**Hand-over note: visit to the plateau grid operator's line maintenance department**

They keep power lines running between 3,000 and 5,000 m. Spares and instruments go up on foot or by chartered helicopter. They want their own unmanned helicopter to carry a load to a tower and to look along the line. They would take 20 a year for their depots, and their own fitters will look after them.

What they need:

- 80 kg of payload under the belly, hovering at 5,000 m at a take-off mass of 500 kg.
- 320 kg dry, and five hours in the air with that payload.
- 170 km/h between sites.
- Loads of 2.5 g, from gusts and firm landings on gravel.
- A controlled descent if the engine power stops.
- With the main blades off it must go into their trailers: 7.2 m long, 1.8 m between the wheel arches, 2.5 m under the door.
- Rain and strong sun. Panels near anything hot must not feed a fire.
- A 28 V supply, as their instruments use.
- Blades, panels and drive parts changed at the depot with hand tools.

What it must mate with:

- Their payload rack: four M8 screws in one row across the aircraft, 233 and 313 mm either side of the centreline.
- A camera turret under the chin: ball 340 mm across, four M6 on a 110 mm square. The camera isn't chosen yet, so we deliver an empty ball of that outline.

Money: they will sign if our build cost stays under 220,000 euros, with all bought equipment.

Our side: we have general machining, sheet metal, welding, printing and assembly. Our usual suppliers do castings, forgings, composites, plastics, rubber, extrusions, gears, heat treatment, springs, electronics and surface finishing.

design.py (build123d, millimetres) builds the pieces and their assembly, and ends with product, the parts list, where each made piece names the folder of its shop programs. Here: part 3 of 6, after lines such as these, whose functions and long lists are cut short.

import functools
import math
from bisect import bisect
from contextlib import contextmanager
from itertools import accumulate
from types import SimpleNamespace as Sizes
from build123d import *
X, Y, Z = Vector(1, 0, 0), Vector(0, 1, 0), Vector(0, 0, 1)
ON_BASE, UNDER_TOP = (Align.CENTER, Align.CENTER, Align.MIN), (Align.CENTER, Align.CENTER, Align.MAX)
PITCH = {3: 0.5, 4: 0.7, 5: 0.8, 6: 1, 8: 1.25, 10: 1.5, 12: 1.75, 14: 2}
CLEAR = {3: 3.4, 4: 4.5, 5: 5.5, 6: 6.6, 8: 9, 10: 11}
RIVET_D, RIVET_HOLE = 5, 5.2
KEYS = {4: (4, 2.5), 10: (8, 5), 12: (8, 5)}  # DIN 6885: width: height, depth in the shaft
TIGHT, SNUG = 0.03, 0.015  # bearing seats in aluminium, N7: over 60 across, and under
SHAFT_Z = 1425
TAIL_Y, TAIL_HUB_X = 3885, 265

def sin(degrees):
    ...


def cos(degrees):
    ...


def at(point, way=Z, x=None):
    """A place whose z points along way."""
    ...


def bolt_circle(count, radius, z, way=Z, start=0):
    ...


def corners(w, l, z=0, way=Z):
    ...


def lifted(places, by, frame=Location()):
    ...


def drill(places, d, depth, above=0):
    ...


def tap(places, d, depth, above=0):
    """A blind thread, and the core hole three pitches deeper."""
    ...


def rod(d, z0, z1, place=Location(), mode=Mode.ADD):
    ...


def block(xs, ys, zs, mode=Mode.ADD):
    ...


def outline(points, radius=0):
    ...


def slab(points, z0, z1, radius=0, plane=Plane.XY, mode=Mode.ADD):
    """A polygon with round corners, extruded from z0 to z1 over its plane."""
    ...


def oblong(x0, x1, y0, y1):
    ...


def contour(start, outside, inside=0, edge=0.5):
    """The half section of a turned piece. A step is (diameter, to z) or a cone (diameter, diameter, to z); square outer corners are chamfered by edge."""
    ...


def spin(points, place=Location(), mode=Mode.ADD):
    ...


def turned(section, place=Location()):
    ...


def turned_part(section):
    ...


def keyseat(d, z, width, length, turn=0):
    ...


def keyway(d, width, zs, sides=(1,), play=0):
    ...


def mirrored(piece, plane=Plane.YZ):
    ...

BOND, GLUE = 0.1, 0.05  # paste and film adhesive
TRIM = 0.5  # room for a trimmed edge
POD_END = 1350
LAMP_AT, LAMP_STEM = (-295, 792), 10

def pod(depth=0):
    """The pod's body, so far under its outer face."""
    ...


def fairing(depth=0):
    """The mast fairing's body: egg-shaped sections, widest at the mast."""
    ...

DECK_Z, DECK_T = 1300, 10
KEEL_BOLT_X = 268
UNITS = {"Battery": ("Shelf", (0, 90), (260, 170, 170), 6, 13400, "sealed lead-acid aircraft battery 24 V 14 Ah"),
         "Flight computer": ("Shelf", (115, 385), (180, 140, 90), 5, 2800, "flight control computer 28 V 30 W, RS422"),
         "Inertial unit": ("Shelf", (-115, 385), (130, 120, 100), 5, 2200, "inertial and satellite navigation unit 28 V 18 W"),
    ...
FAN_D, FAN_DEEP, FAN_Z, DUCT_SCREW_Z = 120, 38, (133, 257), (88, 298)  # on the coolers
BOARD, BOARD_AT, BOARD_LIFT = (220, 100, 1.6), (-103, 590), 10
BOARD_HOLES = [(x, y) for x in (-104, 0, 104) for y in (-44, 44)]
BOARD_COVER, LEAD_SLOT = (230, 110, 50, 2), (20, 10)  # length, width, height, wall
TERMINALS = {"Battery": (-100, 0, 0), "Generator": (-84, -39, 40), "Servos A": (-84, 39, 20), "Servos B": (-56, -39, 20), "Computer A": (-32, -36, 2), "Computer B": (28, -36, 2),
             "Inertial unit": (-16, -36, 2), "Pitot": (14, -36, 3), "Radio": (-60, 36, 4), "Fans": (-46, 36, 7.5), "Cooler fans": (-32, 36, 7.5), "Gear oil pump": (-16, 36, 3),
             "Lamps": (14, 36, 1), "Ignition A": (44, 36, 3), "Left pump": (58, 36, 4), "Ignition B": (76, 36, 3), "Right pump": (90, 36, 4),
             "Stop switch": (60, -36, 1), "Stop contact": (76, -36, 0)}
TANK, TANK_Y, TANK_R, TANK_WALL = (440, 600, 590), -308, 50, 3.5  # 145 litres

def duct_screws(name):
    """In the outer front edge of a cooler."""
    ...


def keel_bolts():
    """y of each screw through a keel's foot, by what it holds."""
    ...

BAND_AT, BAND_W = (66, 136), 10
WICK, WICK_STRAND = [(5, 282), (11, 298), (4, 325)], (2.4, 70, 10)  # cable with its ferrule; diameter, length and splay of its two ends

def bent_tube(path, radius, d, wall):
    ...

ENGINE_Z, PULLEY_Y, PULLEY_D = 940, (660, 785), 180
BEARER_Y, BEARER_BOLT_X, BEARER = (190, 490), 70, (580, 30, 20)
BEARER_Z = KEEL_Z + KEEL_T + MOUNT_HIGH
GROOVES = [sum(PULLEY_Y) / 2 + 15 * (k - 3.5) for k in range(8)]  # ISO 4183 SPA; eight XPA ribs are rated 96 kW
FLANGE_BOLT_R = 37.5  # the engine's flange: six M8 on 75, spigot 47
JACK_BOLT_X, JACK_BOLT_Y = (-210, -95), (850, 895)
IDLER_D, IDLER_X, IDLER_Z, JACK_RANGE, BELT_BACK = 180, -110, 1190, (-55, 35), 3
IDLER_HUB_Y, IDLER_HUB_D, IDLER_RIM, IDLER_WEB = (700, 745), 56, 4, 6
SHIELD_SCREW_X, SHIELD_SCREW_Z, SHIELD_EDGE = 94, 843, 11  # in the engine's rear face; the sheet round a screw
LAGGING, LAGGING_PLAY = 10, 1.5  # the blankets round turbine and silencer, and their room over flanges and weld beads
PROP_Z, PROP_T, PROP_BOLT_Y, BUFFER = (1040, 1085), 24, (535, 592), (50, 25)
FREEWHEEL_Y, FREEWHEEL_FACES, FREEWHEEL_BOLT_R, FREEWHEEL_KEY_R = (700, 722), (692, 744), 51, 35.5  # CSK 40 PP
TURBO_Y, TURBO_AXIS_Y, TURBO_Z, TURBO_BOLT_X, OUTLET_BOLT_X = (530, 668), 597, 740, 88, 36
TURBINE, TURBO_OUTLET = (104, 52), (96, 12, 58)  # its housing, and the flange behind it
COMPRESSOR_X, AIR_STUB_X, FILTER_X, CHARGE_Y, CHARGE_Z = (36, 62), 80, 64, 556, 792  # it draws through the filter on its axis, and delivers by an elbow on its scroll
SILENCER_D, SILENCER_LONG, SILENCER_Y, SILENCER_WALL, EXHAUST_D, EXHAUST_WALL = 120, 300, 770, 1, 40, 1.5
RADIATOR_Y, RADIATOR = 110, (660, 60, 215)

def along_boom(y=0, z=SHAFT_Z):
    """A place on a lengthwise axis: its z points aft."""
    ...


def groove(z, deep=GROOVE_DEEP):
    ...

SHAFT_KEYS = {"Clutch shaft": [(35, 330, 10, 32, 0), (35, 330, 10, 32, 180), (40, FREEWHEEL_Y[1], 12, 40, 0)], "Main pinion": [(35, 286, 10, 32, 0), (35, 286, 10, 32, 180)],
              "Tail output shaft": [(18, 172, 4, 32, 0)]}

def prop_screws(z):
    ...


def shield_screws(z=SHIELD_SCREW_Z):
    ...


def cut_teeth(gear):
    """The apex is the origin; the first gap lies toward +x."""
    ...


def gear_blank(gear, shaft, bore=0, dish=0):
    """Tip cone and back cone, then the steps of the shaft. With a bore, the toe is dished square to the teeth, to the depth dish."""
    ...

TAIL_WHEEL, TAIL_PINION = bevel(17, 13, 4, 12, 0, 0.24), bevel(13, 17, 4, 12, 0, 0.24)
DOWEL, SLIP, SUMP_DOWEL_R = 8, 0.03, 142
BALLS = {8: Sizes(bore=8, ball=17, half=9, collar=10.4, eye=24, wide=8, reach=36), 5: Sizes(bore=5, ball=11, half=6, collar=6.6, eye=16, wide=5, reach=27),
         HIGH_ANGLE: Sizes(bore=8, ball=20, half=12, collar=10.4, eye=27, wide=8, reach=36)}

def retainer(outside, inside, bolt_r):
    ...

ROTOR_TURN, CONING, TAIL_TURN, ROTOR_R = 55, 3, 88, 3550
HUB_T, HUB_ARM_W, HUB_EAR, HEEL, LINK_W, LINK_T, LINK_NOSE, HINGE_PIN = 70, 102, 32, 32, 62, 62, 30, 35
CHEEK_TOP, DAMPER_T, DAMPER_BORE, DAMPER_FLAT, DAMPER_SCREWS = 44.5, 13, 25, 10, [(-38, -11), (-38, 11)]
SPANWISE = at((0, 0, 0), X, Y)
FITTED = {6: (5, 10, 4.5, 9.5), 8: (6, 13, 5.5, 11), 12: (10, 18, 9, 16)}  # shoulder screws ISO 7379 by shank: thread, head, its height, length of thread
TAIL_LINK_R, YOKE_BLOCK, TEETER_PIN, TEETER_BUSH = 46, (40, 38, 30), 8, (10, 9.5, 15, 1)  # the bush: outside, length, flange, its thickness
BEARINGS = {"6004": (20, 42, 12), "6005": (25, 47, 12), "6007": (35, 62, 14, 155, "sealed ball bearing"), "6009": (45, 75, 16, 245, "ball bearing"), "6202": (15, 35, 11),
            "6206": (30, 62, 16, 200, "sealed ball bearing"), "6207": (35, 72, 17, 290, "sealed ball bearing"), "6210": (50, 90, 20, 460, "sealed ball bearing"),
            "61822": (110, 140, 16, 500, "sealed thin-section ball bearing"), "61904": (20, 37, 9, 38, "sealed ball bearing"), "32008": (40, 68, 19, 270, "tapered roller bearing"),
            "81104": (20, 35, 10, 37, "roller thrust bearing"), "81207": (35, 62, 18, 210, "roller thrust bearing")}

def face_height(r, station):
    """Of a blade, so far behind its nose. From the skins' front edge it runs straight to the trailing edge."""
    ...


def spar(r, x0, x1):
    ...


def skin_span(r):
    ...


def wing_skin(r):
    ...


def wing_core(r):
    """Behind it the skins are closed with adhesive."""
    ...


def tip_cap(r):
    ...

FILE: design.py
BOOM = [(1352, 1375, 184), (1380, 1375, 184), (3655, SHAFT_Z, 93), (3770, SHAFT_Z, 93)]  # y, height of the centre, radius
BOOM_WALL, BOOM_BOLT_R, ROOT_RING_T, ROOT_GAP = 1, 159, 20, 0.18
BOOM_BOND = 0.18  # paste under what stands on the rolled cone
HANGER_Y = {"Front": 1760, "Middle": 2420, "Rear": 3080}
HANGER_T, HANGER_ARM, HANGER_BORE = 10, 12, 56
TAIL_SHAFT_Y, TAIL_SHAFT_D, TAIL_SHAFT_WALL = (888, 3727), 24.98, 2
SHAFT_PLUG = contour(0, [(20.8, 60)])  # bonded into each end of the tube, to bear the pin
COUPLING_Y, COUPLING_PIN, COUPLING_PIN_D = (878, 3737), 24, 8
END_RING = contour(3670, [(2 * (BOOM[-1][2] - BOOM_WALL) - 0.1, BOOM[-1][0] + TRIM), (2 * BOOM[-1][2], 3775)], [(171, 3765), (50, 3775)])
FIN_BAND, BAND_SCREW_Y = contour(3663, [(194, 3733)], 2 * BOOM[-1][2] + 0.2), (3679, 3708)
# Housings on the skin: place of their top, way out, length, width, depth
BLISTERS = {"Front puck": ((0, 1725, 1600), Z, 130, 120, 70), "Rear puck": ((0, 3365, 1574), Z, 130, 120, 80), "Altimeter pod": ((0, 2300, 1212), -Z, 300, 90, 60),
            "Crown puck": ((0, -500, 1724), Z, 100, 90, 50), "Beacon hood": ((0, -310, 1830), Z, 60, 44, 80)}
SENSOR = (26, 8)
PUCK_SLOT, PEEPHOLE_Y, PEEPHOLE_TURN, PEEPHOLE_D, STUD = (56, 18), (1600, 2620), 148, 18, (2930, 16, 12)  # the stud on the boom: y, diameter, height
CABLE_TURN, CABLE_SADDLE_Y = 27, (1480, 2000, 2600, 3080, 3560)  # the tail's cables run so far left of the boom's keel


def boom_at(y):
    """Height of the centre, and radius."""
    (y0, z0, r0), (y1, z1, r1) = BOOM[1:3]
    share = min(max((y - y0) / (y1 - y0), 0), 1)
    return z0 + (z1 - z0) * share, r0 + (r1 - r0) * share


def on_boom(y, turn=CABLE_TURN):
    """A place on the boom's skin, z outward and x round it."""
    point = lambda y: Vector(boom_at(y)[1] * sin(turn), y, boom_at(y)[0] - boom_at(y)[1] * cos(turn))
    round_it = Vector(cos(turn), 0, sin(turn))
    return at(point(y), (point(y + 1) - point(y)).cross(round_it), round_it)


@functools.cache
def boom_body(depth=0, first=0, last=3):
    return Solid.make_loft([Wire.make_circle(r - depth, Plane((0, y, z), -Z, Y)) for y, z, r in BOOM[first:last + 1]], ruled=True)

def boom_screws():
    """Through the skin into the root ring, and into the end ring."""
    return [[along_boom(y, z) * Rot(0, 0, 360 * (k + 0.5) / count + 90) * at((r, 0, 0), X) for k in range(count)]
            for y, (_, z, r), count in ((BOOM[0][0] + ROOT_RING_T / 2, BOOM[0], 12), (3750, BOOM[-1], 8))]


def band_screws():
    return [at((-BOOM[-1][2], y, SHAFT_Z), -X) for y in BAND_SCREW_Y]


def boom_shell(bay):
    """From one station to the next, with the seam along its keel."""
    add(boom_body(0, bay, bay + 1))
    add(boom_body(BOOM_WALL, bay, bay + 1), mode=Mode.SUBTRACT)
    block((-ROOT_GAP / 2, ROOT_GAP / 2), (POD_END, TAIL_Y), (0, BOOM[0][1]), Mode.SUBTRACT)


def make_root_collar():
    with BuildPart() as part:
        boom_shell(0)
        drill(boom_screws()[0], CLEAR[5], 4, 1)
    return part.part


def make_boom():
    with BuildPart() as part:
        boom_shell(1)
        drill([p for y in HANGER_Y.values() for p in hanger_screws(y)], CLEAR[4], 4, 1)
        drill([on_boom(y, PEEPHOLE_TURN) for y in PEEPHOLE_Y], PEEPHOLE_D, 4, 1)
    return part.part


def make_end_collar():
    with BuildPart() as part:
        boom_shell(2)
        drill(boom_screws()[1], CLEAR[5], 4, 1)
        drill(band_screws(), CLEAR[6], 4, 1)
    return part.part


def make_root_ring():
    with BuildPart() as part:
        turned(contour(0, [(2 * (BOOM[0][2] - BOOM_WALL) - 0.1, ROOT_RING_T)], 296, 0))
        drill(bolt_circle(8, BOOM_BOLT_R, ROOT_RING_T, start=22.5), 8, ROOT_RING_T)
        drill(bolt_circle(2, BOOM_BOLT_R, ROOT_RING_T), DOWEL + SLIP, ROOT_RING_T)
        tap(lifted(boom_screws()[0], -BOOM_WALL, along_boom(*BOOM[0][:2]).inverse()), 5, 11)
    return part.part


def make_end_ring():
    with BuildPart() as part:
        turned(END_RING)
        drill(lifted(boom_screws()[1], 0, along_boom().inverse()), 5, 12)
        drill(lifted(band_screws(), 0, along_boom().inverse()), 6, 12)
        drill(bolt_circle(6, NECK_BOLT_R, END_RING.end), CLEAR[6], 10)
        drill([at((0, -BOOM[-1][2], COUPLING_Y[1] + COUPLING_PIN), -Y)], COUPLING_PIN_D + 1, 80)  # lets the coupling's pin in
    return part.part


def make_fin_band():
    with BuildPart() as part:
        turned(FIN_BAND)
        drill(lifted(band_screws(), 0, along_boom().inverse()), CLEAR[6], 2, 6)
    return part.part


def hanger_screws(y):
    return [on_boom(y, turn) for turn in (45, 135, 225, 315)]


def hanger(which):
    """A spider that is screwed into the boom. The shaft slides through it with its bearings and their rubber rings, and comes out aft to be inspected."""
    y, half = HANGER_Y[which], HANGER_T / 2
    (z, r), feet = boom_at(y + half), lifted(hanger_screws(y), -BOOM_WALL, along_boom(y).inverse())
    with BuildPart() as part:
        with BuildSketch():
            Circle(HANGER_BORE / 2 + 9)
            for foot in (tuple(p.position)[:2] for p in feet):
                SlotCenterPoint(Vector(foot) / 2, foot, HANGER_ARM)
                with Locations(foot):
                    Circle(18)
            with Locations((0, SHAFT_Z - z)):
                Circle(r - BOOM_WALL - BOND, mode=Mode.INTERSECT)
            Circle(HANGER_BORE / 2, mode=Mode.SUBTRACT)
        extrude(amount=half, both=True)
        tap(feet, 4, 11, 1)
    return part.part


def make_front_hanger():
    return hanger("Front")


def make_middle_hanger():
    return hanger("Middle")


def make_rear_hanger():
    return hanger("Rear")


def cross_pin(y):
    return at((20, 0, y), X)


def make_tail_shaft():
    with BuildPart() as part:
        turned(contour(TAIL_SHAFT_Y[0], [(TAIL_SHAFT_D, TAIL_SHAFT_Y[1])], 25 - 2 * TAIL_SHAFT_WALL, 0))
        drill([cross_pin(COUPLING_Y[0] + COUPLING_PIN), cross_pin(COUPLING_Y[1] - COUPLING_PIN)], COUPLING_PIN_D, 40)
    return part.part


def make_shaft_plug():
    with BuildPart() as part:
        turned(SHAFT_PLUG)
        drill([cross_pin(COUPLING_Y[0] + COUPLING_PIN - TAIL_SHAFT_Y[0])], COUPLING_PIN_D, 40)
    return part.part


def blister_place(name):
    top, way = BLISTERS[name][:2]
    return at(top, way, Y * way.Z)


def lead_hole(name):
    """On the boom a lead comes in through the housing's left wall; on the pod it comes up through the skin."""
    (_, y, _), _, _, wide, _ = BLISTERS[name]
    return blister_place(name) * (at((0, -wide / 2, -38 if "puck" in name else -20), -Y, X) if y > POD_END else Pos(0, -10, -16))


def blister(name, *bodies):
    """A hollow housing whose rim follows the skin; its aerial or lamp is bonded under its top."""
    long, wide, deep = BLISTERS[name][2:]
    with BuildPart() as part:
        for wall, mode in ((0, Mode.ADD), (4, Mode.SUBTRACT)):
            with BuildPart(mode=mode) as form:
                with BuildSketch(Plane.XY.offset(-wall)):
                    SlotOverall(long - 2 * wall, wide - 2 * wall)
                extrude(amount=-deep)
                fillet(form.edges().group_by(Axis.Z)[-1], wide / 6 - wall / 2)
        for body in bodies:
            add(blister_place(name).inverse() * body, mode=Mode.SUBTRACT)
        hole = blister_place(name).inverse() * lead_hole(name)
        if name in ("Front puck", "Rear puck"):
            with BuildSketch(Plane(hole)):
                SlotOverall(*PUCK_SLOT)
            extrude(amount=-wide / 4, mode=Mode.SUBTRACT)
        else:
            drill([hole], 8, 7, 1)
    return part.part


def make_front_puck():
    return blister("Front puck", boom_body(-BOOM_BOND))


def make_rear_puck():
    return blister("Rear puck", boom_body(-BOOM_BOND))


def make_altimeter_pod():
    return blister("Altimeter pod", boom_body(-BOND))


def make_crown_puck():
    return blister("Crown puck", pod(-BOND))


def make_beacon_hood():
    return blister("Beacon hood", fairing(-BOND))


def make_boom_stud():
    y, d, high = STUD
    with BuildPart() as part:
        rod(d, -5, high)
        fillet(part.edges().sort_by(Axis.Z)[-1], d / 3)
        add(on_boom(y, 180).inverse() * boom_body(), mode=Mode.SUBTRACT)
    return part.part


FIN_X, CORE_T, FIN_SKIN, FIN_RAMP, FIN_LAND = -108.5, 3, 1.2, 36, 5
FINS = {"upper": [(1500, 3605, 3862), (2128, 4105, 4260)], "lower": [(1335, 3615, 3870), (952, 3873, 4048)]}  # z, leading and trailing edge at root and tip
FIN_SHAPE = [(0, 0), (0.04, 0.022), (0.12, 0.042), (0.3, 0.053), (0.6, 0.039), (1, 0)]  # height over the core, as shares of the chord
SPAR_T, SPAR_ROOT, SPAR_TIP = 10, (0.21, 0.45), (0.28, 0.36)  # a cap on each side of the core, as shares of the chord
SPAR_REACH, FIN_SWELL = {"upper": 0.85, "lower": 0.46}, {"upper": 0.3, "lower": 0}  # share of the span; how much thicker the section is at the tip
FIN_LUG_Z, FIN_LUG_T = 66, 12
FIN_SPACER_AT = [(TAIL_Y + 15, SHAFT_Z + s * 36) for s in (-1, 1)]
STABILISER = Sizes(name="Stabiliser", y=4185, z=2173, tip=525, chord=180, lead=54, thick=0.1, wall=1.7, cell=(5, 89), lap=(78, 91), skin=0.5, cap=25)
CLEAT, CLEAT_RIVETS, CLEAT_BOLT = (35, 3, 80), (-27, 0, 27), (20, 12)  # leg, wall, length
STABILISER_FLAT = 0.35  # taken off both faces of its spar, as seats for cleats and screws
GUARD_PATH, GUARD_D, GUARD_WALL, GUARD_BEND = [(0, 3946, 938), (0, 4153, 631), (0, 4455, 663)], 18, 1.5, 430
SHOE, SHOE_W, SHOE_SCREWS = [(3915, 1022), (3915, 930), (3950, 903), (3980, 923), (3972, 1022)], 36, [(3930, 975), (3930, 1005)]
SHOE_SLOT = 24


def stabiliser_half():
    return face_height(STABILISER, STABILISER.lead) - STABILISER_FLAT


def cleat_top():
    return STABILISER.z - stabiliser_half()


def on_fin(which, span, chord):
    """(y, z) at these shares of a fin's span and chord."""
    z, a, b = (u + (v - u) * span for u, v in zip(*FINS[which]))
    return a + (b - a) * chord, z


def spar_outline():
    ends = [[on_fin(which, *p) for p in ((0, SPAR_ROOT[0]), *((SPAR_REACH[which], s) for s in SPAR_TIP), (0, SPAR_ROOT[1]))] for which in FINS]
    return [*ends[0], *ends[1][::-1]]


def spar_screws(x):
    return [at((x, y, SHAFT_Z + k * FIN_LUG_Z), -X) for y in BAND_SCREW_Y for k in (-1, 0, 1)]


def make_fin_spar():
    """Carries the fins' bending."""
    with BuildPart() as part:
        slab(spar_outline(), -SPAR_T / 2, SPAR_T / 2, 3, Plane.YZ)
        drill(spar_screws(-SPAR_T / 2), CLEAR[6], SPAR_T)
    return part.part


def make_fin_lug():
    """Four of them give the band a flat seat for the spar."""
    radius = max(r for r, _ in FIN_BAND.outside)
    with BuildPart() as part:
        slab(oblong(-radius, -radius / 2, FIN_LUG_Z - 30, FIN_LUG_Z + 10), -FIN_LUG_T / 2, FIN_LUG_T / 2, 2)
        rod(2 * radius, -FIN_LUG_T, FIN_LUG_T, mode=Mode.SUBTRACT)
        drill([at((-radius, FIN_LUG_Z, 0), -X)], 6, radius / 2)
    return part.part


def make_fin_core():
    (z0, a0, b0), (z1, a1, b1) = FINS["upper"]
    (z2, a2, b2), (z3, a3, b3) = FINS["lower"]
    half, top, ear = CORE_T / 2, cleat_top() - 3, TAIL_Y + 32
    spot = lambda y, z: at((half, y, z), X)
    with BuildPart() as part:
        slab([(a3, z3), (b3, z3), (b2, z2), (ear, z2 + 35), (ear, z0 - 22), (b0, z0), (b1, z1), (b1 + 20, top), (a1 + 26, top), (a1, z1), (a0, z0), (a2, z2)], -half, half, plane=Plane.YZ)
        for which, outer_window in zip(FINS, ((0.5, 0.9, 0.46), (0.52, 0.78, 0.14))):
            for low, high, front in ((0.1, 0.45, 0.5), outer_window):
                slab([on_fin(which, *p) for p in oblong(low, high, front, 0.86)], -half, half, 12, Plane.YZ, Mode.SUBTRACT)
        drill([spot(y, z) for y, z in FIN_SPACER_AT] + spar_screws(-half), CLEAR[6], CORE_T)
        drill([spot(y, z) for y, z in SHOE_SCREWS], CLEAR[5], CORE_T)
        drill([spot(STABILISER.y + y, cleat_top() - 20) for y in CLEAT_RIVETS], RIVET_HOLE, CORE_T)
    return part.part


def fin_body(which, wall=0):
    """The swell on the +x side of a fin's core, which runs out toward root and tip, with a flat land before and behind it; or the wall that covers it."""
    root, tip = FINS[which]
    ramp, wires = FIN_RAMP / abs(tip[0] - root[0]), []
    for share, full in ((-ramp / 2, -0.41), *((ramp + (1 - 2 * ramp) * k / 10, 1) for k in range(11)), (1 + ramp / 2, -0.41)):
        z, a, b = (u + (v - u) * share + land for u, v, land in zip(root, tip, (0, FIN_LAND, -FIN_LAND)))
        high = (b - a) * full * (1 + FIN_SWELL[which] * share)
        line = lambda x, y0, x1, y1: Edge.make_line((x, y0, z), (x1, y1, z))
        crown = Edge.make_spline([Vector(h * high, a + s * (b - a), z) for s, h in FIN_SHAPE], parameters=[s ** 0.7 for s, _ in FIN_SHAPE])
        swell = lambda x: [line(x, a - 20, x, a), Pos(x, 0, 0) * crown, line(x, b, x, b + 20)]
        floor = 0 if wall else -10
        wires.append(Wire([*swell(wall), line(wall, b + 20, floor, b + 20), *(swell(0)[::-1] if wall else [line(floor, b + 20, floor, a - 20)]), line(floor, a - 20, wall, a - 20)]))
    return Solid.make_loft(wires, ruled=True)


def fin_outline(which):
    """Notched where the spar enters."""
    ramp = (FIN_RAMP + 1) / abs(FINS[which][1][0] - FINS[which][0][0])
    notch = oblong(0, ramp, SPAR_ROOT[0] - 0.02, SPAR_ROOT[1] + 0.04)
    return Plane.YZ.location * outline([on_fin(which, *p) for p in ((0, 0), *notch, (0, 1), (1, 1), (1, 0))], 3.2)


@functools.cache
def fin_skin(which):
    with BuildPart() as part:
        extrude(fin_outline(which), 30, dir=X, both=True)
        add(fin_body(which, FIN_SKIN), mode=Mode.INTERSECT)
        if which == "lower":
            drill([at((20, y, z), X) for y, z in SHOE_SCREWS], CLEAR[5], 20)
    return part.part


def make_left_upper_fin():
    return fin_skin("upper")


def make_right_upper_fin():
    return mirrored(fin_skin("upper"))


def make_left_lower_fin():
    return fin_skin("lower")


def make_right_lower_fin():
    return mirrored(fin_skin("lower"))


def fin_spacer_section():
    return contour(0, [(20, -FIN_X - CORE_T / 2 - TAIL_CASE[0])], CLEAR[6])


def make_fin_spacer():
    return turned_part(fin_spacer_section())


def stabiliser_screws():
    return corners(CORE_T + 2 * CLEAT_BOLT[0], 2 * CLEAT_BOLT[1], stabiliser_half())


def make_stabiliser():
    with BuildPart() as part:
        spar(STABILISER, *skin_span(STABILISER))
        Box(2 * STABILISER.tip, 2 * STABILISER.chord, 2 * stabiliser_half(), mode=Mode.INTERSECT)
        drill(stabiliser_screws(), CLEAR[5], 20, 1)
    return part.part


def make_stabiliser_skin():
    return wing_skin(STABILISER)


def make_stabiliser_core():
    return wing_core(STABILISER)


def make_right_stabiliser_tip():
    return tip_cap(STABILISER)


def make_left_stabiliser_tip():
    return mirrored(tip_cap(STABILISER))


def make_stabiliser_cleat():
    leg, t, long = CLEAT
    with BuildPart() as part:
        block((0, leg), (-long / 2, long / 2), (0, t))
        block((0, t), (-long / 2, long / 2), (0, leg))
        drill([at((0, y, 20), -X) for y in CLEAT_RIVETS], RIVET_HOLE, t)
        drill([at((CLEAT_BOLT[0], s * CLEAT_BOLT[1], 0), -Z) for s in (-1, 1)], CLEAR[5], t)
    return part.part


def make_tail_guard():
    with BuildPart() as part:
        bent_tube(GUARD_PATH, GUARD_BEND, GUARD_D, GUARD_WALL)
    return part.part


def make_guard_shoe():
    with BuildPart() as part:
        slab(SHOE, -SHOE_W / 2, SHOE_W / 2, 4, Plane.YZ)
        block((-SHOE_SLOT / 2, SHOE_SLOT / 2), (3900, 4000), (FINS["lower"][1][0] - TRIM, 1030), Mode.SUBTRACT)
        drill([at(GUARD_PATH[0], Vector(GUARD_PATH[1]) - Vector(GUARD_PATH[0]))], GUARD_D + 0.1, 0, 40)
        drill([at((SHOE_W / 2, y, z), X) for y, z in SHOE_SCREWS], CLEAR[5], SHOE_W / 2)
        drill([at((-SHOE_W / 2, y, z), -X) for y, z in SHOE_SCREWS], 5, SHOE_W / 2)
    return part.part


# ---------------------------------------------------------------- Tail gearbox and pitch control; stations count from where the shafts' axes cross
TAIL_CASE, TAIL_CASE_BACK = (50, 52), 55  # half width, half height
NECK_BOLT_R, INPUT_BOLT_R, QUILL_BOLT_R = 32, 47, 40
INPUT_NECK = contour(40, [(77.96, 50), (108, 58), (78, 110)], [(47 - SNUG, 52), (42, 98), (47 - SNUG, 110)])
OUTPUT_QUILL = contour(42, [(65.96, 50), (94, 58), (58, 52, 100), (52, 118)], [(42 - SNUG, 54), (37, 106), (42 - SNUG, 118)])
TAIL_INPUT_BLANK = gear_blank(TAIL_WHEEL, [(31, 40), (25.015, 110), (25, 138)], 12, 2)
TAIL_OUTPUT_BLANK = gear_blank(TAIL_PINION, [(26, 42), (20, 127), (18, TAIL_HUB_X + 13)])
TAIL_THREAD = (20, 1, 118, 127)
OUTPUT_SPACER = contour(OUTPUT_QUILL.start + 12, [(25, OUTPUT_QUILL.end - 12)], 20.1, 0.3)  # the nut clamps both inner rings on it
GREASE_PLUG_AT = Pos(0, 0, TAIL_CASE[1])
PITCH_RING_X, CROSSHEAD_X, CROSSHEAD_T = 150, 193, 14
PITCH_SLEEVE = contour(141, [(25, PITCH_RING_X + 6), (31, CROSSHEAD_X - CROSSHEAD_T / 2), (25.04, CROSSHEAD_X + CROSSHEAD_T / 2 + 3)], 18.05)
KEY_PLAY = 0.06  # sliding keyway, D10
CIRCLIP, CIRCLIP_GROOVE, PITCH_BOLT_R = (23.9, 29.9, 1.2), 1.3, 28.5  # DIN 471, 25
CIRCLIP_X = [(PITCH_RING_X - 6, -1), (CROSSHEAD_X + CROSSHEAD_T / 2, 1)]  # the face that each holds, and its side
PITCH_RING = contour(PITCH_RING_X - 8, [(66, PITCH_RING_X + 6)], [(42, PITCH_RING_X - 6), (47, PITCH_RING_X + 6)])
LEVER_PIVOT_Y, TAIL_SERVO_Y, LEVER_Z, LEVER_T, BRACKET_T = -55, 105, -41, 5, 6
LEVER_POST = contour(-TAIL_CASE[1], [(16, LEVER_Z), (7.95, LEVER_Z + LEVER_T + 0.2)], CLEAR[5])
BRACKET_SCREWS, TAIL_SERVO_BOLTS = [(-36, 40), (36, 44), (-36, -15)], (50, 84)


def tail_axes():
    """Input and output axis, in the tail gearbox's own frame."""
    return at((0, 0, 0), -Y, X), at((0, 0, 0), X, Y)


def tail_servo_screws():
    return lifted(corners(*TAIL_SERVO_BOLTS), 0, along_boom(TAIL_CASE_BACK, 0))


def make_tail_case():
    (w, h), (inward, outward) = TAIL_CASE, tail_axes()
    with BuildPart() as part:
        slab(oblong(-w, w, -h, h), -TAIL_CASE_BACK, w, 6, Plane.XZ)
        drill(lifted([inward], w), 78, w + 34)
        drill(lifted([outward], w), 66, w)
        drill([GREASE_PLUG_AT], 12, h / 2)
        tap(lifted(bolt_circle(4, INPUT_BOLT_R, w, start=45), 0, inward) + lifted(bolt_circle(4, QUILL_BOLT_R, w, start=45), 0, outward), 5, 10)
        tap(tail_servo_screws() + [at((x, y, -h), -Z) for x, y in BRACKET_SCREWS], 5, 12)
        tap([at((-w, y - TAIL_Y, z - SHAFT_Z), -X) for y, z in FIN_SPACER_AT], 6, 16)
    return part.part


def make_input_neck():
    with BuildPart() as part:
        turned(INPUT_NECK)
        drill(bolt_circle(4, INPUT_BOLT_R, TAIL_CASE[0], -Z, 45), CLEAR[5], 8)
        tap(bolt_circle(6, NECK_BOLT_R, INPUT_NECK.end), 6, 12)
    return part.part


def make_output_quill():
    with BuildPart() as part:
        turned(OUTPUT_QUILL)
        drill(bolt_circle(4, QUILL_BOLT_R, TAIL_CASE[0], -Z, 45), CLEAR[5], 8)
    return part.part


def make_output_spacer():
    return turned_part(OUTPUT_SPACER)


def make_tail_input_shaft():
    with BuildPart() as part:
        turned(TAIL_INPUT_BLANK)
        cut_teeth(TAIL_WHEEL)
        drill([Rot(0, 0, 90) * cross_pin(TAIL_Y - COUPLING_Y[1] - COUPLING_PIN)], COUPLING_PIN_D, 40)
    return part.part


def make_tail_output_shaft():
    with BuildPart() as part:
        turned(TAIL_OUTPUT_BLANK)
        cut_teeth(TAIL_PINION)
        keyseat(*SHAFT_KEYS["Tail output shaft"][0])
        drill([Rot(0, 0, TAIL_TURN + 90) * cross_pin(TAIL_HUB_X)], TEETER_PIN, 40)
        drill([Pos(0, 0, TAIL_OUTPUT_BLANK.end)], 6, TAIL_OUTPUT_BLANK.end - TAIL_HUB_X)
    return part.part


def circlip_grooves():
    return [[(13, x), (CIRCLIP[0] / 2, x), (CIRCLIP[0] / 2, x + s * CIRCLIP_GROOVE), (13, x + s * CIRCLIP_GROOVE)] for x, s in CIRCLIP_X]


def make_pitch_sleeve():
    with BuildPart() as part:
        turned(PITCH_SLEEVE)
        for points in circlip_grooves():
            spin(points, mode=Mode.SUBTRACT)
        keyway(18, 4, (PITCH_SLEEVE.start, PITCH_SLEEVE.end), play=KEY_PLAY)
    return part.part


def make_pitch_ring():
    with BuildPart() as part:
        turned(PITCH_RING)
        drill([at((0, -33, PITCH_RING_X), -Y)], 6, 7)
        drill(bolt_circle(6, PITCH_BOLT_R, PITCH_RING.end), 4, PITCH_RING.end - PITCH_RING.start)
    return part.part


def make_pitch_retainer():
    return retainer(68, 42, PITCH_BOLT_R)


def make_crosshead():
    reach = TAIL_LINK_R - BALLS[5].half
    with BuildPart() as part:
        slab([(-6, -reach), (6, -reach), (19, -8), (19, 8), (6, reach), (-6, reach), (-19, 8), (-19, -8)], -CROSSHEAD_T / 2, CROSSHEAD_T / 2, 2)
        drill([Pos(0, 0, CROSSHEAD_T / 2)], 25, CROSSHEAD_T)
        tap([at((0, s * reach, 0), Y * s) for s in (-1, 1)], 5, 15)
    return part.part


def make_pitch_lever():
    """Its pivot is the origin; one slot takes the pitch ring's pin, the other the servo's."""
    long = TAIL_SERVO_Y - LEVER_PIVOT_Y
    with BuildPart() as part:
        with BuildSketch():
            SlotCenterPoint((0, long / 2 + 3), (0, 0), 20)
            for y, run in ((-LEVER_PIVOT_Y, 3), (long, 7)):
                SlotCenterPoint((0, y + run / 2 - 0.5), (0, y - 0.5), 6.2, mode=Mode.SUBTRACT)
            Circle(4, mode=Mode.SUBTRACT)
        extrude(amount=LEVER_T)
    return part.part


def make_lever_post():
    return turned_part(LEVER_POST)


def make_lever_bracket():
    x, y = PITCH_RING_X, LEVER_PIVOT_Y
    with BuildPart() as part:
        slab([(-47, 54), (-47, -28), (x - 6, y - 12), (x + 12, y - 12), (x + 12, y + 10), (46, 54)], 0, BRACKET_T, 8)
        slab([(-22, 32), (-22, -10), (95, -28), (28, 30)], 0, BRACKET_T, 6, mode=Mode.SUBTRACT)
        drill([Pos(u, v, BRACKET_T) for u, v in [*BRACKET_SCREWS, (x, y)]], CLEAR[5], BRACKET_T)
    return part.part


# ---------------------------------------------------------------- Power board
def make_power_board():
    with BuildPart() as part:
        Box(*BOARD, align=ON_BASE)
        drill([Pos(x, y, BOARD[2]) for x, y in BOARD_HOLES], 3.2, BOARD[2])
    return part.part


def board_cover_screws():
    return [Pos(0, s * (BOARD_COVER[1] / 2 + 7), 4) for s in (-1, 1)]


def make_board_cover():
    """The leads are sealed into its slots with silicone."""
    w, l, h, wall = BOARD_COVER
    with BuildPart() as part:
        slab(oblong(-w / 2, w / 2, -l / 2, l / 2), 0, h, 4)
        slab(oblong(-10, 10, -l / 2 - 14, l / 2 + 14), 0, 4, 4)
        slab(oblong(wall - w / 2, w / 2 - wall, wall - l / 2, l / 2 - wall), 0, h - wall, 2, mode=Mode.SUBTRACT)
        with BuildSketch(Plane.XY.offset(h)):
            with Locations(*(spot[:2] for spot in TERMINALS.values())):
                SlotOverall(*LEAD_SLOT, rotation=90)
        extrude(amount=-wall, mode=Mode.SUBTRACT)
        drill(board_cover_screws(), CLEAR[5], 4)
    return part.part


# ---------------------------------------------------------------- Bought parts, by their outsides
CAP_HEAD = {3: 5.5, 4: 7, 5: 8.5, 6: 10, 8: 13, 10: 16}
NUTS = {5: (8, 4.7, 6.2), 6: (10, 5.2, 7), 8: (13, 6.8, 9.2), 10: (16, 8.4, 11.4)}  # ISO 7040: across flats, hexagon, height
THIN_NUTS = {5: (8, 2.7, ""), 8: (13, 4, ""), 10: (16, 5, "x1")}  # ISO 4035: across flats, height, fine pitch
GRIP_NUTS = {14: (21, 1.5), 27: (41, 1.5)}  # DIN 980 V, one diameter high: across flats, pitch
LOCK_NUTS = {20: (32, 6, 1), 35: (52, 8, 1.5), 40: (58, 9, 1.5)}  # sizes of DIN 981: diameter, height, pitch
# Pins: name, and size over the hole's. Their spring and their grooves, which grip, aren't drawn
PINS = {"Spring pin": ("heavy coiled spring pin ISO 8748", 0.06), "Grooved pin": ("centre-grooved pin ISO 8742", 0.02),
        "Drive pin": ("half-length taper-grooved pin ISO 8745", 0.04), "Dowel": ("hardened dowel DIN 6325 m6", 0.015)}


def hexagon(flats, z0, z1, mode=Mode.ADD):
    slab([(flats / 2 / cos(30) * cos(60 * k), flats / 2 / cos(30) * sin(60 * k)) for k in range(6)], z0, z1, mode=mode)


def make_screw(d, length, button):
    with BuildPart() as part:
        head = [(1.9 * d, 0.08 * d), (1.9 * d, 1.72 * d, 0.22 * d), (1.72 * d, 0.76 * d, 0.55 * d)] if button else [(CAP_HEAD[d], 0.9 * d), (CAP_HEAD[d], CAP_HEAD[d] - 0.18 * d, d)]
        turned(contour(-length, [(d - 0.9, d, 0.5 - length), (d, 0), *head], edge=0))
        hexagon((0.6 if button else 0.8) * d, (0.2 if button else 0.45) * d, d, Mode.SUBTRACT)
    return part.part


def make_hexagon_screw(d, length):
    with BuildPart() as part:
        turned(contour(-length, [(d - 1.2, d, 0.6 - length), (d, 0)], edge=0))
        hexagon(NUTS[d][0], 0, 0.66 * d)
    return part.part


def make_fitted_bolt(shank, length):
    d, head, high, thread = FITTED[shank]
    with BuildPart() as part:
        turned(contour(-length - thread, [(d, -length), (shank - 0.03, 0), (head, high)], edge=0.4))
        hexagon(shank / 2, high / 2, high, Mode.SUBTRACT)
    return part.part


def make_grease_nipple():
    with BuildPart() as part:
        turned(contour(-5.5, [(6, 1), (4.6, 6), (4.6, 6.5, 7.5), (6.5, 4, 10)], edge=0))
        hexagon(7, 0, 3.5)
    return part.part


def make_nut(d, flats, high, top=0):
    with BuildPart() as part:
        hexagon(flats, 0, high)
        if top:
            rod(0.9 * flats, high, top)
        rod(d, 0, high + top, mode=Mode.SUBTRACT)
    return part.part


def make_lock_nut(d):
    outside, high, _ = LOCK_NUTS[d]
    with BuildPart() as part:
        turned(contour(0, [(outside - 10 + 4 * (d < 30), outside, 2), (outside, high)], d, 0))
        with PolarLocations(outside / 2, 4):
            Box(4, 5, high, align=ON_BASE, mode=Mode.SUBTRACT)
    return part.part


def make_rivet(grip):
    return turned_part(contour(-grip - 3, [(3, 7, -grip - 1.7), (7, 8.7, -grip), (RIVET_D, 0), (8.7, 7, 1.7), (7, 3, 3)], edge=0))


def make_ring(inside, outside, z1, z0=0):
    return turned_part(contour(z0, [(outside, z1)], inside, 0.6 * (not inside)))


def make_circlip():
    inside, outside, t = CIRCLIP
    with BuildPart() as part:
        rod(outside, 0, t)
        slab(oblong(0, inside / 2 + 4.4, -5, 5), 0, t, 1.5)
        rod(inside, 0, t, mode=Mode.SUBTRACT)
        block((0, outside), (-0.8, 0.8), (0, t), Mode.SUBTRACT)
        drill([Pos(inside / 2 + 2.1, s * 2.9, t) for s in (-1, 1)], 2, t)
    return part.part


def make_key(width, length):
    with BuildPart() as part:
        with BuildSketch(Plane.YZ):
            SlotOverall(length, width, rotation=90)
        extrude(amount=KEYS[width][0])
    return part.part


def make_bearing_ring(size, inner):
    bore, outside, wide, *kind = BEARINGS[size]
    part = bore + 0.318 * (outside - bore)
    if kind and "thrust" in kind[1]:
        return make_ring(bore + 0.04, outside - 1, wide, wide / 3) if inner else make_ring(bore + 1, outside, wide / 3)
    return make_ring(bore, part, wide) if inner else make_ring(part + 0.1, outside, wide)


def make_ball(size):
    b = BALLS[size]
    with BuildPart() as part:
        Sphere(b.ball / 2)
        rod(b.collar, -b.half, b.half)
        rod(b.bore, -b.half, b.half, mode=Mode.SUBTRACT)
    return part.part


def eye(size):
    b = BALLS[size]
    rod(b.eye, -b.wide / 2, b.wide / 2)
    block((0, b.eye * 0.7), (-b.bore * 0.6, b.bore * 0.6), (-b.wide / 2, b.wide / 2))
    Sphere(b.ball / 2 + 0.03, mode=Mode.SUBTRACT)


def make_rod_end(size):
    b = BALLS[size]
    with BuildPart() as part:
        eye(size)
        rod(b.bore + 4.5, b.eye * 0.68, b.reach, SPANWISE)
        drill([SPANWISE * Pos(0, 0, b.reach)], b.bore, 2 * b.bore + 1)
    return part.part


def make_ball_seat(ball, outside, wide):
    with BuildPart() as part:
        rod(outside, -wide / 2, wide / 2)
        Sphere(ball / 2 + 0.03, mode=Mode.SUBTRACT)
    return part.part


def make_swash_ball():
    with BuildPart() as part:
        Sphere(40)
        Box(90, 90, 44, mode=Mode.INTERSECT)
        rod(60, -22, 22, mode=Mode.SUBTRACT)
    return part.part


def make_swash_servo():
    with BuildPart() as part:
        eye(8)
        turned(contour(16, [(14, 34), (46, 240), (30, 262)], [(0, 120), (16.1, 262)]), SPANWISE)
        slab(oblong(-24, 68, -24, 24), 34, 74, 20, Plane.YZ)
        rod(40, 74, 170, Pos(0, 45, 0) * SPANWISE)
        rod(18, 170, 190, Pos(0, 45, 0) * SPANWISE)
    return part.part


def make_swash_servo_rod():
    with BuildPart() as part:
        eye(8)
        turned(contour(16, [(12, 34), (16, 180)]), SPANWISE)
    return part.part


def make_tail_servo():
    axis = Pos(0, TAIL_SERVO_Y, 0) * SPANWISE
    with BuildPart() as part:
        block((-33, 33), (TAIL_CASE_BACK, TAIL_CASE_BACK + 6), (-50, 50))
        block((-16, 16), (TAIL_CASE_BACK, TAIL_SERVO_Y), (-28, 62))
        turned(contour(-55, [(50, -35), (68, 70), (44, 98)], edge=2), axis)
        rod(32, 62, 160, Pos(0, 76, 0))
        rod(16.1, -30, 98, axis, Mode.SUBTRACT)
        drill(lifted(tail_servo_screws(), 6), CLEAR[5], 6)
    return part.part


def make_tail_servo_rod():
    with BuildPart() as part:
        rod(16, 12, PITCH_RING_X + 9, SPANWISE)
        turned(contour(LEVER_Z - 2, [(6, LEVER_Z + LEVER_T + 0.5), (14, 0)]), Pos(PITCH_RING_X, 0, 0))
    return part.part


CRANK_Z, CYLINDERS = -75, [(1, 260), (1, 392), (-1, 290), (-1, 422)]
THROTTLE = Pos(0, 300, 170)


def engine_feet():
    return [at((s * BEARER_BOLT_X, y, BEARER_Z + BEARER[2] - ENGINE_Z), -Z) for y in BEARER_Y for s in (-1, 1)]


def turbo_screws(x, y):
    return [at((s * x, y, TURBO_Z - ENGINE_Z), Y) for s in (-1, 1)]


def throttle_screws():
    return [THROTTLE * Pos(s * 36, 0, 0) for s in (-1, 1)]


def make_engine():
    with BuildPart() as part:
        slab(oblong(-105, 105, BEARER_Z + BEARER[2] - ENGINE_Z, 30), -TURBO_Y[0], -165, 18, Plane.XZ)
        turned(contour(115, [(120, 170, 135), (170, 165)]), along_boom(0, CRANK_Z))  # generator and ignition
        turned(contour(TURBO_Y[0], [(190, 570), (190, 96, 625), (96, 638)]), along_boom(0, -18))  # reduction gear
        rod(70, 120, 250, Pos(70, 0, 0) * along_boom(0, 50))  # starter
        for side, y in CYLINDERS:
            turned(contour(105, [step for k in range(7) for step in ((96, 113 + 13 * k), (122, 118 + 13 * k))], edge=0), at((0, y, CRANK_Z), X * side))
            for half, (x0, x1) in ((62, (196, 265)), (48, (265, 288))):
                slab(oblong(y - half, y + half, CRANK_Z - half, CRANK_Z + half), *sorted((side * x0, side * x1)), 18, Plane.YZ)
            bent_tube([(side * 232, y, CRANK_Z + 55), (side * 232, y, 85), (side * 20, y, 85)], 55, 36, 3)
            bent_tube([(side * 232, y, CRANK_Z - 55), (side * 232, y, -215), (side * 95, y, -215)], 50, 34, 3)
        slab(oblong(-55, 55, 25, 125), -455, -228, 25, Plane.XZ)  # plenum
        block((-46, 46), (268, 332), (110, THROTTLE.position.Z))
        rod(44, 215, 270, along_boom(0, 146))
        block((-15, 15), (520, 610), (0, PROP_Z[0] - ENGINE_Z))  # pad on the reduction gear
        drill(prop_screws(PROP_Z[0] - ENGINE_Z), 10, 20)
        drill([THROTTLE], 10.1, 30)
        drill([along_boom(638, 0)], 44.1, 60)
        drill(engine_feet(), 10, 25)
        drill(turbo_screws(TURBO_BOLT_X, TURBO_Y[0]), 8, 20)
        drill(shield_screws(SHIELD_SCREW_Z - ENGINE_Z), 6, 14)
        drill(throttle_screws(), 5, 14)
    return part.part

def make_engine_flange():
    with BuildPart() as part:
        turned(contour(580, [(44, 644), (104, PULLEY_Y[0]), (46.95, 670)]))
        drill(bolt_circle(6, FLANGE_BOLT_R, PULLEY_Y[0]), 8, 16)
    return part.part


def make_throttle_servo():
    with BuildPart() as part:
        block((-44, 44), (-14, 14), (0, 5))
        slab(oblong(-28, 28, -16, 48), 0, 62, 6)
        drill([Pos(0, 0, 20)], 10.1, 20)
        drill(lifted(throttle_screws(), 5, THROTTLE.inverse()), CLEAR[5], 5)
    return part.part


def make_turbo():
    (y0, y1), z, (wide, thick, high) = TURBO_Y, TURBO_Z - ENGINE_Z, TURBO_OUTLET
    with BuildPart() as part:
        block((-102, 102), (y0, y0 + 10), (z - 28, z + 28))
        block((-wide / 2, wide / 2), (y1 - thick, y1), (z - high / 2, z + high / 2))
        rod(50, y0, y1, along_boom(0, z))
        turned(contour(-TURBINE[1] / 2, [(TURBINE[0], TURBINE[1] / 2), (44, COMPRESSOR_X[0]), (104, COMPRESSOR_X[1]), (44, AIR_STUB_X)], edge=3), at((0, TURBO_AXIS_Y, z), X))
        rod(36, COMPRESSOR_X[0], AIR_STUB_X, at((0, CHARGE_Y, CHARGE_Z - ENGINE_Z), X))
        drill([at((AIR_STUB_X, TURBO_AXIS_Y, z), X)], 36, 30)
        drill([along_boom(y1, z)], 37, 40)
        drill(turbo_screws(TURBO_BOLT_X, y0 + 10), CLEAR[8], 10)
        drill(turbo_screws(OUTLET_BOLT_X, y1), 8, 12)
    return part.part


def make_silencer_blanket():
    half = SILENCER_LONG / 2 + EXHAUST_WALL
    with BuildPart() as part:
        turned(contour(-half - LAGGING, [(SILENCER_D + 2 * LAGGING, half + LAGGING)], edge=LAGGING / 2), SPANWISE)
        rod(SILENCER_D, -half, half, SPANWISE, Mode.SUBTRACT)
        for ends in ((-half, 6 - half), (half - 6, half)):  # over the weld beads of lid and end
            rod(SILENCER_D + 2 * LAGGING_PLAY, *ends, SPANWISE, Mode.SUBTRACT)
        drill([at((0, 0, 0), way) for way in (X, Y)], EXHAUST_D + 6, SILENCER_LONG)
    return part.part


def make_turbine_blanket():
    """Round the turbine and its outlet, as far as the silencer's blanket. It leaves the bearing housing open to the air."""
    axis, outlet = at((0, TURBO_AXIS_Y, 0), X), TURBO_Y[1] - TURBO_OUTLET[1]
    with BuildPart() as part:
        for wall, mode in ((LAGGING, Mode.ADD), (0, Mode.SUBTRACT)):
            x, z = (size / 2 + LAGGING_PLAY + wall for size in TURBO_OUTLET[::2])
            rod(TURBINE[0] + 2 * wall, -TURBINE[1] / 2 - wall, TURBINE[1] / 2, axis, mode)
            slab(oblong(-x, x, -z, z), -SILENCER_Y, wall - outlet, wall, Plane.XZ, mode)
        block((-TURBINE[1] / 2, TURBINE[1] / 2), TURBO_Y, (-z, z), Mode.SUBTRACT)  # gas pipe
        rod(2 * TURBINE[0], TURBO_Y[0], TURBO_Y[0] + 11, along_boom(0, 0), Mode.SUBTRACT)  # inlet flange
        rod(TURBINE[0] + 4, TURBINE[1] / 2, TURBO_OUTLET[0], axis, Mode.SUBTRACT)  # compressor
        rod(SILENCER_D + 2 * LAGGING, -SILENCER_LONG / 2, SILENCER_LONG / 2, at((0, SILENCER_Y, 0), X), Mode.SUBTRACT)
    return part.part


def radiator_screws():
    return [Pos(s * KEEL_BOLT_X, y - RADIATOR_Y, 0) for y in keel_bolts()["radiator"] for s in (-1, 1)]


def make_radiator():
    w, l, h = RADIATOR
    with BuildPart() as part:
        Box(w, l, h, align=UNDER_TOP)
        with Locations(*((0, -l / 2, -24 - 12 * k) for k in range(16))):
            Box(w - 56, 8, 6, mode=Mode.SUBTRACT)
        for s in (-1, 1):
            turned(contour(l / 2, [(196, l / 2 + 36), (90, l / 2 + 60)], edge=3), Pos(s * 140, 0, 0) * along_boom(0, -h / 2))  # fans
            rod(25, 0, l / 2 + 25, Pos(s * (w / 2 - 15), 0, 0) * along_boom(0, -170))
        drill(radiator_screws(), 8, 18)
    return part.part


def make_unit(name):
    (w, l, h), screw = UNITS[name][2:4]
    with BuildPart() as part:
        slab(oblong(-w / 2, w / 2, -l / 2, l / 2), 0, 16 if "pump" in name or "cooler" in name else h, 6)
        if "pump" in name:
            turned(contour(-l / 2 - 12, [(10, -l / 2), (42, l / 2), (10, l / 2 + 12)]), along_boom(0, h - 21))
        elif "tank" in name:
            chamfer(part.edges().group_by(Axis.Z)[-1], 5)
            rod(40, l / 2, l / 2 + 18, at((w / 4 * ("Oil" in name), 0, h / 2), Y))  # filler, with dipstick or pressure cap
        elif "cooler" in name:
            block((-w / 2, w / 2), (-l / 2, l / 2 - FAN_DEEP), (16, h))
            with Locations(*((0, -l / 2, z) for z in range(80, h - 8, 12))):
                Box(w - 30, 8, 6, mode=Mode.SUBTRACT)
            for z in FAN_Z:
                turned(contour(l / 2 - FAN_DEEP, [(FAN_D, l / 2 - 6), (50, l / 2)], edge=2), along_boom(0, z))
        elif "valve" not in name:
            for s in (-1, 0, 1) if "computer" in name or "Servo" in name else (-1, 1):
                rod(24, h, h + 18, Pos(s * w / 4, 0, 0))  # keyed round plugs
        drill(corners(w - 20, l - 20, 0, -Z) + duct_screws(name), screw, 14)
    return part.part


def make_belt():
    """Round both pulleys, and bent in by the idler on its slack side."""
    r, back = PULLEY_D / 2, IDLER_D / 2 + BELT_BACK
    low, high, idler = Vector(), Vector(0, ENGINE_Z - SHAFT_Z), Vector(IDLER_X, ENGINE_Z - IDLER_Z)
    u, v = ((idler - c).normalized().rotate(Axis.Z, s * math.degrees(math.acos((r + back) / (idler - c).length))) for c, s in ((high, 1), (low, -1)))
    a, b = GROOVES[0] - 7.5, GROOVES[-1] + 7.5
    with BuildPart() as part:
        with BuildLine() as path:
            Line(low + X * r, high + X * r)
            ThreePointArc(high + X * r, high - Y * r, high + u * r)
            Line(high + u * r, idler - u * back)
            ThreePointArc(idler - u * back, idler + X * back, idler - v * back)
            Line(idler - v * back, low + v * r)
            ThreePointArc(low + v * r, low + Y * r, low + X * r)
        sweep(Plane.XZ.location * outline([(r + BELT_BACK, b), (r + BELT_BACK, a), (r, a), *(p for z in GROOVES for p in groove(z, 9)), (r, b)]), path.wire())
    return part.part


def make_freewheel():
    with BuildPart() as part:
        turned(contour(0, [(80, 22)], 40))
        keyway(40, 12, (0, 22))
        block((FREEWHEEL_KEY_R, 41), (-5, 5), (0, 22), Mode.SUBTRACT)
    return part.part


def make_main_coupling():
    with BuildPart() as part:
        turned(contour(-40, [(58, -14), (94, -4), (88, 4), (94, 14), (58, 40)], [(34.97, -4), (35, 40)]))
        keyway(35, 10, (-40, 40), (-1, 1))
    return part.part


def make_tail_coupling():
    with BuildPart() as part:
        turned(contour(-38, [(31, -35), (40, -18), (68, -10), (56, 10), (68, 18), (40, 35), (31, 38)], 25))
        drill([cross_pin(s * COUPLING_PIN) for s in (-1, 1)], COUPLING_PIN_D, 40)
    return part.part


def make_jack():
    with BuildPart() as part:
        block((-228, -28), (838, 907), (-34, 0))
        rod(44, 907, 985, Pos(-150, 0, 0) * along_boom(0, -34))
        block((IDLER_X + JACK_RANGE[0] - 40, IDLER_X + JACK_RANGE[1] + 40), (859.9, 885.1), (-34, -15), Mode.SUBTRACT)
        drill([Pos(x, y, 0) for x in JACK_BOLT_X for y in JACK_BOLT_Y], 8, 14)
    return part.part


def idler_screw():
    return at((0, IDLER_HUB_Y[0], IDLER_Z - DECK_Z + DECK_T), -Y)


def make_jack_carriage():
    z = IDLER_Z - DECK_Z + DECK_T
    with BuildPart() as part:
        block((-40, 40), (860, 885), (-40, -15.1))
        block((-40, 40), (838, 900), (-46, -34.1))
        block((-22, 22), (838, 862), (z - 20, -46))
        turned(contour(IDLER_HUB_Y[0], [(20, IDLER_HUB_Y[1]), (26, 750), (30, 838)]), along_boom(0, z))
        drill([idler_screw()], 8, 16)
    return part.part


def make_earthing_wick():
    d, long, splay = WICK_STRAND
    with BuildPart() as part:
        add(make_fitting(8, 16, WICK))
        for s in (-1, 1):
            rod(d, -2, long, Pos(s * 0.7 * d, 0, WICK[-1][1]) * Rot(0, s * splay, 0))
    return part.part


def make_fitting(d, reach, body):
    """A hexagon with a threaded stem below it and the steps of its body above."""
    with BuildPart() as part:
        turned(contour(-reach, [(d, 1), *body]))
        hexagon(d + 6, 0, 6)
    return part.part


def make_tank_outlet():
    with BuildPart() as part:
        turned(contour(-48, [(16, -6), (26, 0), (16, 4.2), (17.2, 15, 12)], [(0, -45), (8, 12)], 0))
        rod(10, -26, 26, at((0, 0, -41), X))
        drill([at((26, 0, -41), X)], 7, 52)
    return part.part


def make_level_sender():
    return turned_part(contour(25 - TANK[2], [(10, -12), (15, 17.2, -4.2), (16, 0), (44, 22), (8, 36)], edge=0))


def make_tank_return():
    with BuildPart() as part:
        turned(contour(-12, [(15, 17.2, -4.2), (16, 0), (26, 4), (16, 22)], [(6, 17), (0, 22)], 0))
        rod(8, 0, 24, along_boom(0, 14))
        drill([along_boom(24, 14)], 5, 24)
    return part.part


def make_cable_saddle():
    """Its foot is hollow, to lie on the boom."""
    with BuildPart() as part:
        slab(oblong(-19, 19, -3, 19), -8, 8, 1, Plane.XZ)
        rod(2 * BOOM[0][2], -9, 9, at((0, 0, -BOOM[0][2]), Y, -Z), Mode.SUBTRACT)
        slab(oblong(-17, 17, 2, 17), -8, 8, 1, Plane.XZ, Mode.SUBTRACT)
    return part.part


def make_band_clamp():
    with BuildPart() as part:
        turned(contour(-BAND_W / 2, [(57.6, BAND_W / 2)], 55.96, 0))
        rod(9, -11, 11, at((0, 32.8, 0), X))
    return part.part


def make_loom_clip():
    with BuildPart() as part:
        slab(oblong(-22, 22, 0, 34), -8, 8, 1, Plane.XZ)
        slab(oblong(-20, 20, 1.2, 32), -8, 8, 1, Plane.XZ, Mode.SUBTRACT)
    return part.part


def make_lag_damper():
    """Its torque arm stands on the flap link."""
    foot, reach = LINK_T / 2 - CHEEK_TOP, DAMPER_SCREWS[0][0]
    with BuildPart() as part:
        rod(46, 0.5, DAMPER_T)
        slab(oblong(reach - 6, 0, -17, 17), 0.5, 6.5, 4)
        slab(oblong(reach - 6, reach + 5.5, -17, 17), foot, 0.5, 4)
        rod(34.1, 0, DAMPER_T, mode=Mode.SUBTRACT)
        drill([Pos(x, y, 6.5) for x, y in DAMPER_SCREWS], CLEAR[5], 6.5 - foot)
    return part.part


def make_lag_damper_hub():
    with BuildPart() as part:
        turned(contour(0.5, [(34, DAMPER_T)], DAMPER_BORE - 0.06, 0))
        block((DAMPER_FLAT, 13), (-8, 8), (0.5, DAMPER_T))
    return part.part


def make_lamp():
    with BuildPart() as part:
        with BuildSketch():
            Ellipse(50, 20)
        with BuildSketch(Plane.XY.offset(18)):
            Ellipse(32, 15)
        with BuildSketch(Plane.XY.offset(32)):
            Ellipse(9, 6)
        loft()
        rod(LAMP_STEM, -12, 0)
    return part.part


# ---------------------------------------------------------------- The aircraft, in the order in which it is put together
PLACES, STOCK, BOUGHT, BODIES, JOINS, STEPS = {}, {}, {}, {"frame": []}, [], [[]]
JOINTS, LOOPS, STOPS, DRIVES = [], [], [], []
WHITE, GREY, DARK, BLACK, STEEL, METAL = "#eeeef2 paint", "#b4b6b4 paint", "#3b3e42 paint", "black paint", "blackened steel", "aluminium"


def axis_of(where):
    return where.z_axis.direction


def place(name, where=Location(), body="frame"):
    PLACES.setdefault(name, []).append(where)
    BODIES.setdefault(body, []).append(copy := f"{name}-{len(PLACES[name])}")
    return copy


def put(copies, way=None, travel=0, **words):
    STEPS[-1].append({"put": copies, **({"from": way, "travel": travel} if travel else {}), **words})
    return copies


def join(copy, others, kind):
    JOINS.extend([copy, other, kind] for other in ([others] if isinstance(others, str) else others))


def fit(name, where=Location(), way=None, travel=0, body="frame", **joins):
    copy = put([place(name, where, body)], way, travel)[0]
    for kind, others in joins.items():
        join(copy, others, kind)
    return copy


@contextmanager
def group(name, way=None, travel=0, **words):
    STEPS.append([])
    yield
    steps = STEPS.pop()
    STEPS[-1].append({"group": name, "steps": steps})
    put(["@" + name], way, travel, **words)


def buy(name, title, maker, *sizes, **words):
    STOCK.setdefault(name, functools.partial(maker, *sizes))
    BOUGHT.setdefault(name, {"bought": title, **words})
    return name


def threads(places, d, depth, pitch=None, male=False):
    return [{"male": male, "d": d, "pitch": pitch or PITCH[d], "from": p.position, "to": p.position - axis_of(p) * depth} for p in places]


def fit_all(name, places, travel, body="frame"):
    """Each comes down its own axis; those that come the same way share a step."""
    ways = {}
    for where in places:
        ways.setdefault(tuple(round(v, 4) for v in axis_of(where)), []).append(place(name, where, body))
    return [copy for way, copies in ways.items() for copy in put(copies, way, travel)]


def screws(d, length, places, body="frame", button=False, spare=4, **words):
    """Those without a lock nut are set with thread locker."""
    kind, standard = ("Button screw", "ISO7380") if button else ("Screw", "ISO4762")
    return fit_all(buy(f"{kind} M{d}x{length}", f"{standard} M{d}x{length}", make_screw, d, length, button, **words), places, length + spare, body)


def nuts(d, places, body="frame"):
    return fit_all(buy(f"Nut M{d}", f"ISO7040 M{d}", make_nut, d, *NUTS[d]), places, 2 * d + 4, body)


def bolts(d, length, grip, places, body="frame", button=False):
    screws(d, length, places, body, button)
    nuts(d, [p * at((0, 0, -grip), -Z) for p in places], body)


def fitted_bolts(shank, length, places, body):
    """Their ground shank fills the whole length of a reamed hole."""
    d, *_, thread = FITTED[shank]
    fit_all(buy(f"Fitted bolt {shank}x{length}", f"shoulder screw ISO 7379, {shank} x {length}, M{d}", make_fitted_bolt, shank, length, material="steel", finish=STEEL,
                threads=threads([Pos(0, 0, -length)], d, thread, male=True)), places, length + thread + 4, body)
    nuts(d, [p * at((0, 0, -length), -Z) for p in places], body)


def grease_nipple(where, body):
    fit_all(buy("Grease nipple", "grease nipple DIN 71412 A, M6", make_grease_nipple, material="steel", finish="zinc steel", threads=threads([Pos()], 6, 5.5, male=True)), [where], 10, body)


def shim(bore, outside, t):
    return buy(f"Shim {bore}", f"{'support' if t > 1 else 'shim'} ring DIN 988, {bore} x {outside} x {t}", make_ring, bore + 0.1, outside - 0.2, t, material="steel", finish="steel")


def thin_nut(d, where, travel, body="frame"):
    flats, high, pitch = THIN_NUTS[d]
    fit_all(buy(f"Thin nut M{d}", f"ISO4035 M{d}{pitch}", make_nut, d, flats, high), [where], travel, body)


def lock_nut(d, where, travel, body):
    _, high, pitch = LOCK_NUTS[d]
    fit_all(buy(f"Lock nut M{d}", f"self-locking bearing nut with steel friction ring M{d}x{pitch}", make_lock_nut, d, material="steel", finish="steel",
                threads=threads([Pos(0, 0, high)], d, high, pitch)), [where], travel, body)


def rivets(grip, places):
    fit_all(buy(f"Rivet {RIVET_D}x{grip:g}", f"RIVET {RIVET_D}x{grip:g}", make_rivet, grip), places, grip + 10)
